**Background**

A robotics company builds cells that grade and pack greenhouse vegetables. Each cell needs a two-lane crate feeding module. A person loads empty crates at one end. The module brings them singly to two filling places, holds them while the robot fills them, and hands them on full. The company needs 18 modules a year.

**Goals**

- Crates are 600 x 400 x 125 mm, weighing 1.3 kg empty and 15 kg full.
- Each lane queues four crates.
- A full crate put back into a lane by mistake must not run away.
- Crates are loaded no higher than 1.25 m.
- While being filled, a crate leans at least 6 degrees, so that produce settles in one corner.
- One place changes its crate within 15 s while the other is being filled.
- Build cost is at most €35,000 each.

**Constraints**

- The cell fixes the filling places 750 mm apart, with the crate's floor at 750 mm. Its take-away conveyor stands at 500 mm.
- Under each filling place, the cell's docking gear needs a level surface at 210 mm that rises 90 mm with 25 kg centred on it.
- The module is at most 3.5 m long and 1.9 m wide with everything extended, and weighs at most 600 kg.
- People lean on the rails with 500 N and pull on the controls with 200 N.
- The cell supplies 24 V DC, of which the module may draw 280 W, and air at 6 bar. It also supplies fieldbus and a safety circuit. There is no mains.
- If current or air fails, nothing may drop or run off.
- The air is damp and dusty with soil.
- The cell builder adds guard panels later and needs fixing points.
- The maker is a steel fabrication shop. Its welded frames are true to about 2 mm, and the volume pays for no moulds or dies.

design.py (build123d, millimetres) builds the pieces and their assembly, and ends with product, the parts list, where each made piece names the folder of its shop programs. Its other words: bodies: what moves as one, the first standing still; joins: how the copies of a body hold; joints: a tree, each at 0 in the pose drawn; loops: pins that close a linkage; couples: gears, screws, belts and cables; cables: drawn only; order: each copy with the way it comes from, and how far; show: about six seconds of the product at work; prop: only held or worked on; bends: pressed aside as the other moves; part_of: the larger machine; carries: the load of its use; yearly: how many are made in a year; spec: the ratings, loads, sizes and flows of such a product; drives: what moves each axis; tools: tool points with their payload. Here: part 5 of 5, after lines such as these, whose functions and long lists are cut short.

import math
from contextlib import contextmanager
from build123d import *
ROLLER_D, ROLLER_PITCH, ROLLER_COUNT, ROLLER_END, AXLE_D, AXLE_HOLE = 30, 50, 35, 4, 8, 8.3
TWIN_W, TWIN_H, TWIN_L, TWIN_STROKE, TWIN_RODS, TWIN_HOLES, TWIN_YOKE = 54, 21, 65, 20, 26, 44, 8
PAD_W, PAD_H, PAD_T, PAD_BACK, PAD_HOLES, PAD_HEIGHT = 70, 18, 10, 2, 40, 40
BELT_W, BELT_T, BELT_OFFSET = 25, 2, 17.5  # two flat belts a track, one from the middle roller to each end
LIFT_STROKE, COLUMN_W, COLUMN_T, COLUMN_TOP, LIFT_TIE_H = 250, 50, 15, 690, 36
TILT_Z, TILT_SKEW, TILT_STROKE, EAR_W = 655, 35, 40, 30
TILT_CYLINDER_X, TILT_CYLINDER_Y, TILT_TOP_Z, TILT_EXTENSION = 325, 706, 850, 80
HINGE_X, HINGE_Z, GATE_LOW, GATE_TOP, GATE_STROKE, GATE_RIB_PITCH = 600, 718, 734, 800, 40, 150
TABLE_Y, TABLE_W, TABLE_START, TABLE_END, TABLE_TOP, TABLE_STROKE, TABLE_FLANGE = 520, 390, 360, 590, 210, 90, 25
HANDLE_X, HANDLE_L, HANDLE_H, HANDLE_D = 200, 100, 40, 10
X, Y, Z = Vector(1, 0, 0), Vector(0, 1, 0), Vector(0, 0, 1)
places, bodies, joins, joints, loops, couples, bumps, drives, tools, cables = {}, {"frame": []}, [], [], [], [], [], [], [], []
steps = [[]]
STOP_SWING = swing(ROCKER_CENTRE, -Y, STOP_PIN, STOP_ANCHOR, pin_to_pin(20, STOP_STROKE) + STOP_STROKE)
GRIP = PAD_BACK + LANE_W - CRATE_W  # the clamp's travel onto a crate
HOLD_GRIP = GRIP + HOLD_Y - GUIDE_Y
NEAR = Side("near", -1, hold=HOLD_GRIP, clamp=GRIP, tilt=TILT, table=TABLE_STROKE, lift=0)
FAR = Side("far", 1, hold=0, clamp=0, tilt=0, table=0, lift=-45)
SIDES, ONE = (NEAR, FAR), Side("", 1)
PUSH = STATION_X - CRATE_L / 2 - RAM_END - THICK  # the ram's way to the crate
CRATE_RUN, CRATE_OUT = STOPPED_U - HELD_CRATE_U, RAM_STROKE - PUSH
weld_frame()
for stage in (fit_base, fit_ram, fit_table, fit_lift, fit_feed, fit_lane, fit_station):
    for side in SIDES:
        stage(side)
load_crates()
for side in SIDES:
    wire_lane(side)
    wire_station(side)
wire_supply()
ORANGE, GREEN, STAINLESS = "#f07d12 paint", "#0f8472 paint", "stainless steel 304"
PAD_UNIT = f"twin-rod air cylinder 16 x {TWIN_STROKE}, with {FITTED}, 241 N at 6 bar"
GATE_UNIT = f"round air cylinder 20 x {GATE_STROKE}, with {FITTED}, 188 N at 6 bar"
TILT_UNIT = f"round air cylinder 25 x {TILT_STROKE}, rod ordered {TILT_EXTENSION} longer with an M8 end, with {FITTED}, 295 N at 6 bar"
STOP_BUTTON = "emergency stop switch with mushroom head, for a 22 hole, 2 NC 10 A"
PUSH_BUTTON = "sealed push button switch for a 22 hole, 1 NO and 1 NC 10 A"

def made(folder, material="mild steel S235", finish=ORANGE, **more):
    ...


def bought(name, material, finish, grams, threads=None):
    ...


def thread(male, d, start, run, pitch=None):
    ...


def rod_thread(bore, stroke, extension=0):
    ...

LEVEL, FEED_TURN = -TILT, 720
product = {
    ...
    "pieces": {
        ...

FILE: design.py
        "Shoulder screw 8x12": bought("shoulder screw 8 x 12, M6, ISO 7379, 12.9", "alloy steel 12.9", "blackened steel", 12, [thread(True, 6, (0, 0, -2.6), Z * -8.4)]),
        "Thin nut M6": {"bought": "ISO4035 M6"},
        "Shoulder screw 8x16": bought("shoulder screw 8 x 16, M6, ISO 7379, 12.9", "alloy steel 12.9", "blackened steel", 13.5, [thread(True, 6, (0, 0, -2.6), Z * -8.4)]),
        "Eye bracket": made("eye_bracket", finish="#20302e paint"),
        "Button screw M5x12": {"bought": "ISO7380 M5x12"},
        "Near hold beam": made("near_hold_beam"),
        "Cylinder shelf": made("cylinder_shelf"),
        "Clinch stud": {"bought": "STUD M5x16"},
        "Hold strap": made("hold_strap", finish=GREEN),
        "Twin cylinder": bought(PAD_UNIT, "aluminium", "#e4e6e8 paint", 170),
        "Twin slide": bought(PAD_UNIT, "stainless steel", "stainless steel", 80, [thread(False, 4, (i * PAD_HOLES / 2, 0, 2), Z * TWIN_YOKE) for i in (-1, 1)]),
        "Hold pad plate": made("hold_pad_plate", STAINLESS, "stainless steel"),
        "Hold pad": made("hold_pad", "rubber EPDM", "black rubber"),
        "Clamp pad": made("clamp_pad", "HDPE", "white plastic"),
        "Cap screw M4x12": {"bought": "ISO4762 M4x12"},
        "Cap screw M4x25": {"bought": "ISO4762 M4x25"},
        "Photo eye": bought("photoelectric sensor 24 V, background suppression", "pbt", "#4a5058 plastic", 20),
        "Cap screw M4x16": {"bought": "ISO4762 M4x16"},
        "Far hold beam": made("far_hold_beam"),
        "Inner cradle side": made("inner_cradle_side"),
        "Cradle bar": made("cradle_bar"),
        "Outer cradle side": made("outer_cradle_side"),
        "Tilt ear": made("tilt_ear"),
        "Motor bridge": made("motor_bridge"),
        "Loom bracket": made("loom_bracket"),
        "Guide rib": made("guide_rib"),
        "Gland": {"bought": "GLAND M12"},
        "Gland nut": bought("cable gland locknut M12 x 1.5", "brass", "nickel", 2, [thread(False, 12, (0, 0, 0), Z * 2.8, 1.5)]),
        "Loom clip": bought("one-hole loom saddle for a bundle of 20, rubber-lined steel, screw 18 off centre", "zinc steel", "black rubber", 9.8),
        "Gate plate": made("gate_plate"),
        "Gate rib": made("gate_rib"),
        "Gate end": made("gate_end"),
        "Long pivot boss": made("long_pivot_boss"),
        "Gate bush": bought("flanged plain bush 10 x 12 x 7, flange 18, plastic", "filled pa6 with solid lubricant", "dark grey plastic", 0.6),
        "Gate cylinder": bought(GATE_UNIT, "stainless steel 304 and aluminium", "aluminium", 170),
        "Gate rod": bought(GATE_UNIT, "stainless steel", "chrome", 61, rod_thread(20, GATE_STROKE)),
        "Sensor box": bought("IO-Link sensor hub 24 V, six M8 ports of two inputs", "aluminium", "aluminium", 180),
        "Button screw M4x8": {"bought": "ISO7380 M4x8"},
        "Tilt cylinder": bought(TILT_UNIT, "stainless steel 304 and aluminium", "aluminium", 205),
        "Tilt rod": bought(TILT_UNIT, "stainless steel", "chrome", 145, rod_thread(25, TILT_STROKE, TILT_EXTENSION)),
        "Operator post": made("operator_post"),
        "Post plate": made("post_plate"),
        "Box shell": made("box_shell"),
        "Post gusset": made("post_gusset"),
        "Box side": made("box_side"),
        "Box rim": made("box_rim"),
        "Standoff": {"bought": "STANDOFF M3x10"},
        "Clinch nut M4": {"bought": "CLINCH M4"},
        "Cable bush": bought("slit ribbed cable grommet for tube 42.4 x 2.6, grips a bundle of 26", "rubber EPDM", "black rubber", 15),
        "Drive board": made("drive_board", "FR4", "green plastic"),
        "Cap screw M3x6": {"bought": "ISO4762 M3x6"},
        "Lamp": bought("dome signal lamp 50 mm, LED 24 V 1 W, M22 stem", "PC", "white plastic", 60, [thread(True, 22, (0, 0, 0), Z * -24, 1.5)]),
        "Panel nut": bought("panel nut M22 x 1.5", "pa6", "grey plastic", 4, [thread(False, 22, (0, 0, 0), Z * 6, 1.5)]),
        "Lid gasket": made("lid_gasket", "foam", "black rubber"),
        "Box lid": made("box_lid"),
        "Emergency stop body": bought(STOP_BUTTON, "pa6", "yellow plastic", 42, [thread(True, 22, (0, 0, 0), Z * -14, 1.5)]),
        "Emergency stop head": bought(STOP_BUTTON, "pa6", "red plastic", 14),
        "Button body": bought(PUSH_BUTTON, "pa6", "black plastic", 30, [thread(True, 22, (0, 0, 0), Z * -14, 1.5)]),
        "Button head": bought(PUSH_BUTTON, "pa6", "green plastic", 5),
        "Button screw M4x6": {"bought": "ISO7380 M4x6"},
        "Cover hood": made("cover_hood"),
        "Cover side": made("cover_side"),
        "Cover ear": made("cover_ear"),
        "Cover door": made("cover_door", finish=GREEN),
        "Door hook": made("door_hook", finish=GREEN),
        "Door handle": bought("bow handle 10 x 100, 45 high, tapped M5", "aluminium", "anodised aluminium", 34, [thread(False, 5, (0, i * HANDLE_L / 2, 0), Z * 14) for i in (-1, 1)]),
        "Crate": {**bought("vegetable crate 600 x 400 x 125", "HDPE", "#0f8a5c plastic", 1300), "prop": True},
    },
    "bodies": bodies,
    "joins": joins,
    "joints": joints,
    "loops": loops,
    "couples": couples,
    "bends": bumps,
    "drives": drives,
    "tools": tools,
    "carries": [{"on": [tool["on"]], "newtons": 150} for tool in tools],
    "cables": cables,
    "order": steps[0],
    "show": [
        {"move": {"near tilt": LEVEL, "near stop": -STOP_SWING, "near feed": FEED_TURN, "far lift": -FAR.stands["lift"], "far table": TABLE_STROKE}, "seconds": 0.8},
        {"move": {"near tilt": LEVEL, "near stop": 0, "near lift": -LIFT_STROKE, "near hold": -HOLD_GRIP}, "seconds": 1},
        {"move": {"near tilt": LEVEL, "near lane crate": round(CRATE_RUN, 2), "near gate": 90, "near clamp": -GRIP, "near ram": PUSH}, "seconds": 1},
        {"move": {"near tilt": LEVEL, "near ram": PUSH + CRATE_OUT, "near station crate": CRATE_OUT, "near deck": round(math.degrees(2 * CRATE_OUT / (ROLLER_D + BELT_T)))}, "seconds": 1.2},
        {"move": {"near tilt": LEVEL, "near ram": 0, "far feed": FEED_TURN, "far deck": FEED_TURN}, "seconds": 1.4},
        {"move": {"near tilt": LEVEL, "near gate": 0}, "seconds": 0.5},
    ],
    "spec": {"grams": 480000, "volts": 24, "watts": 280},
}
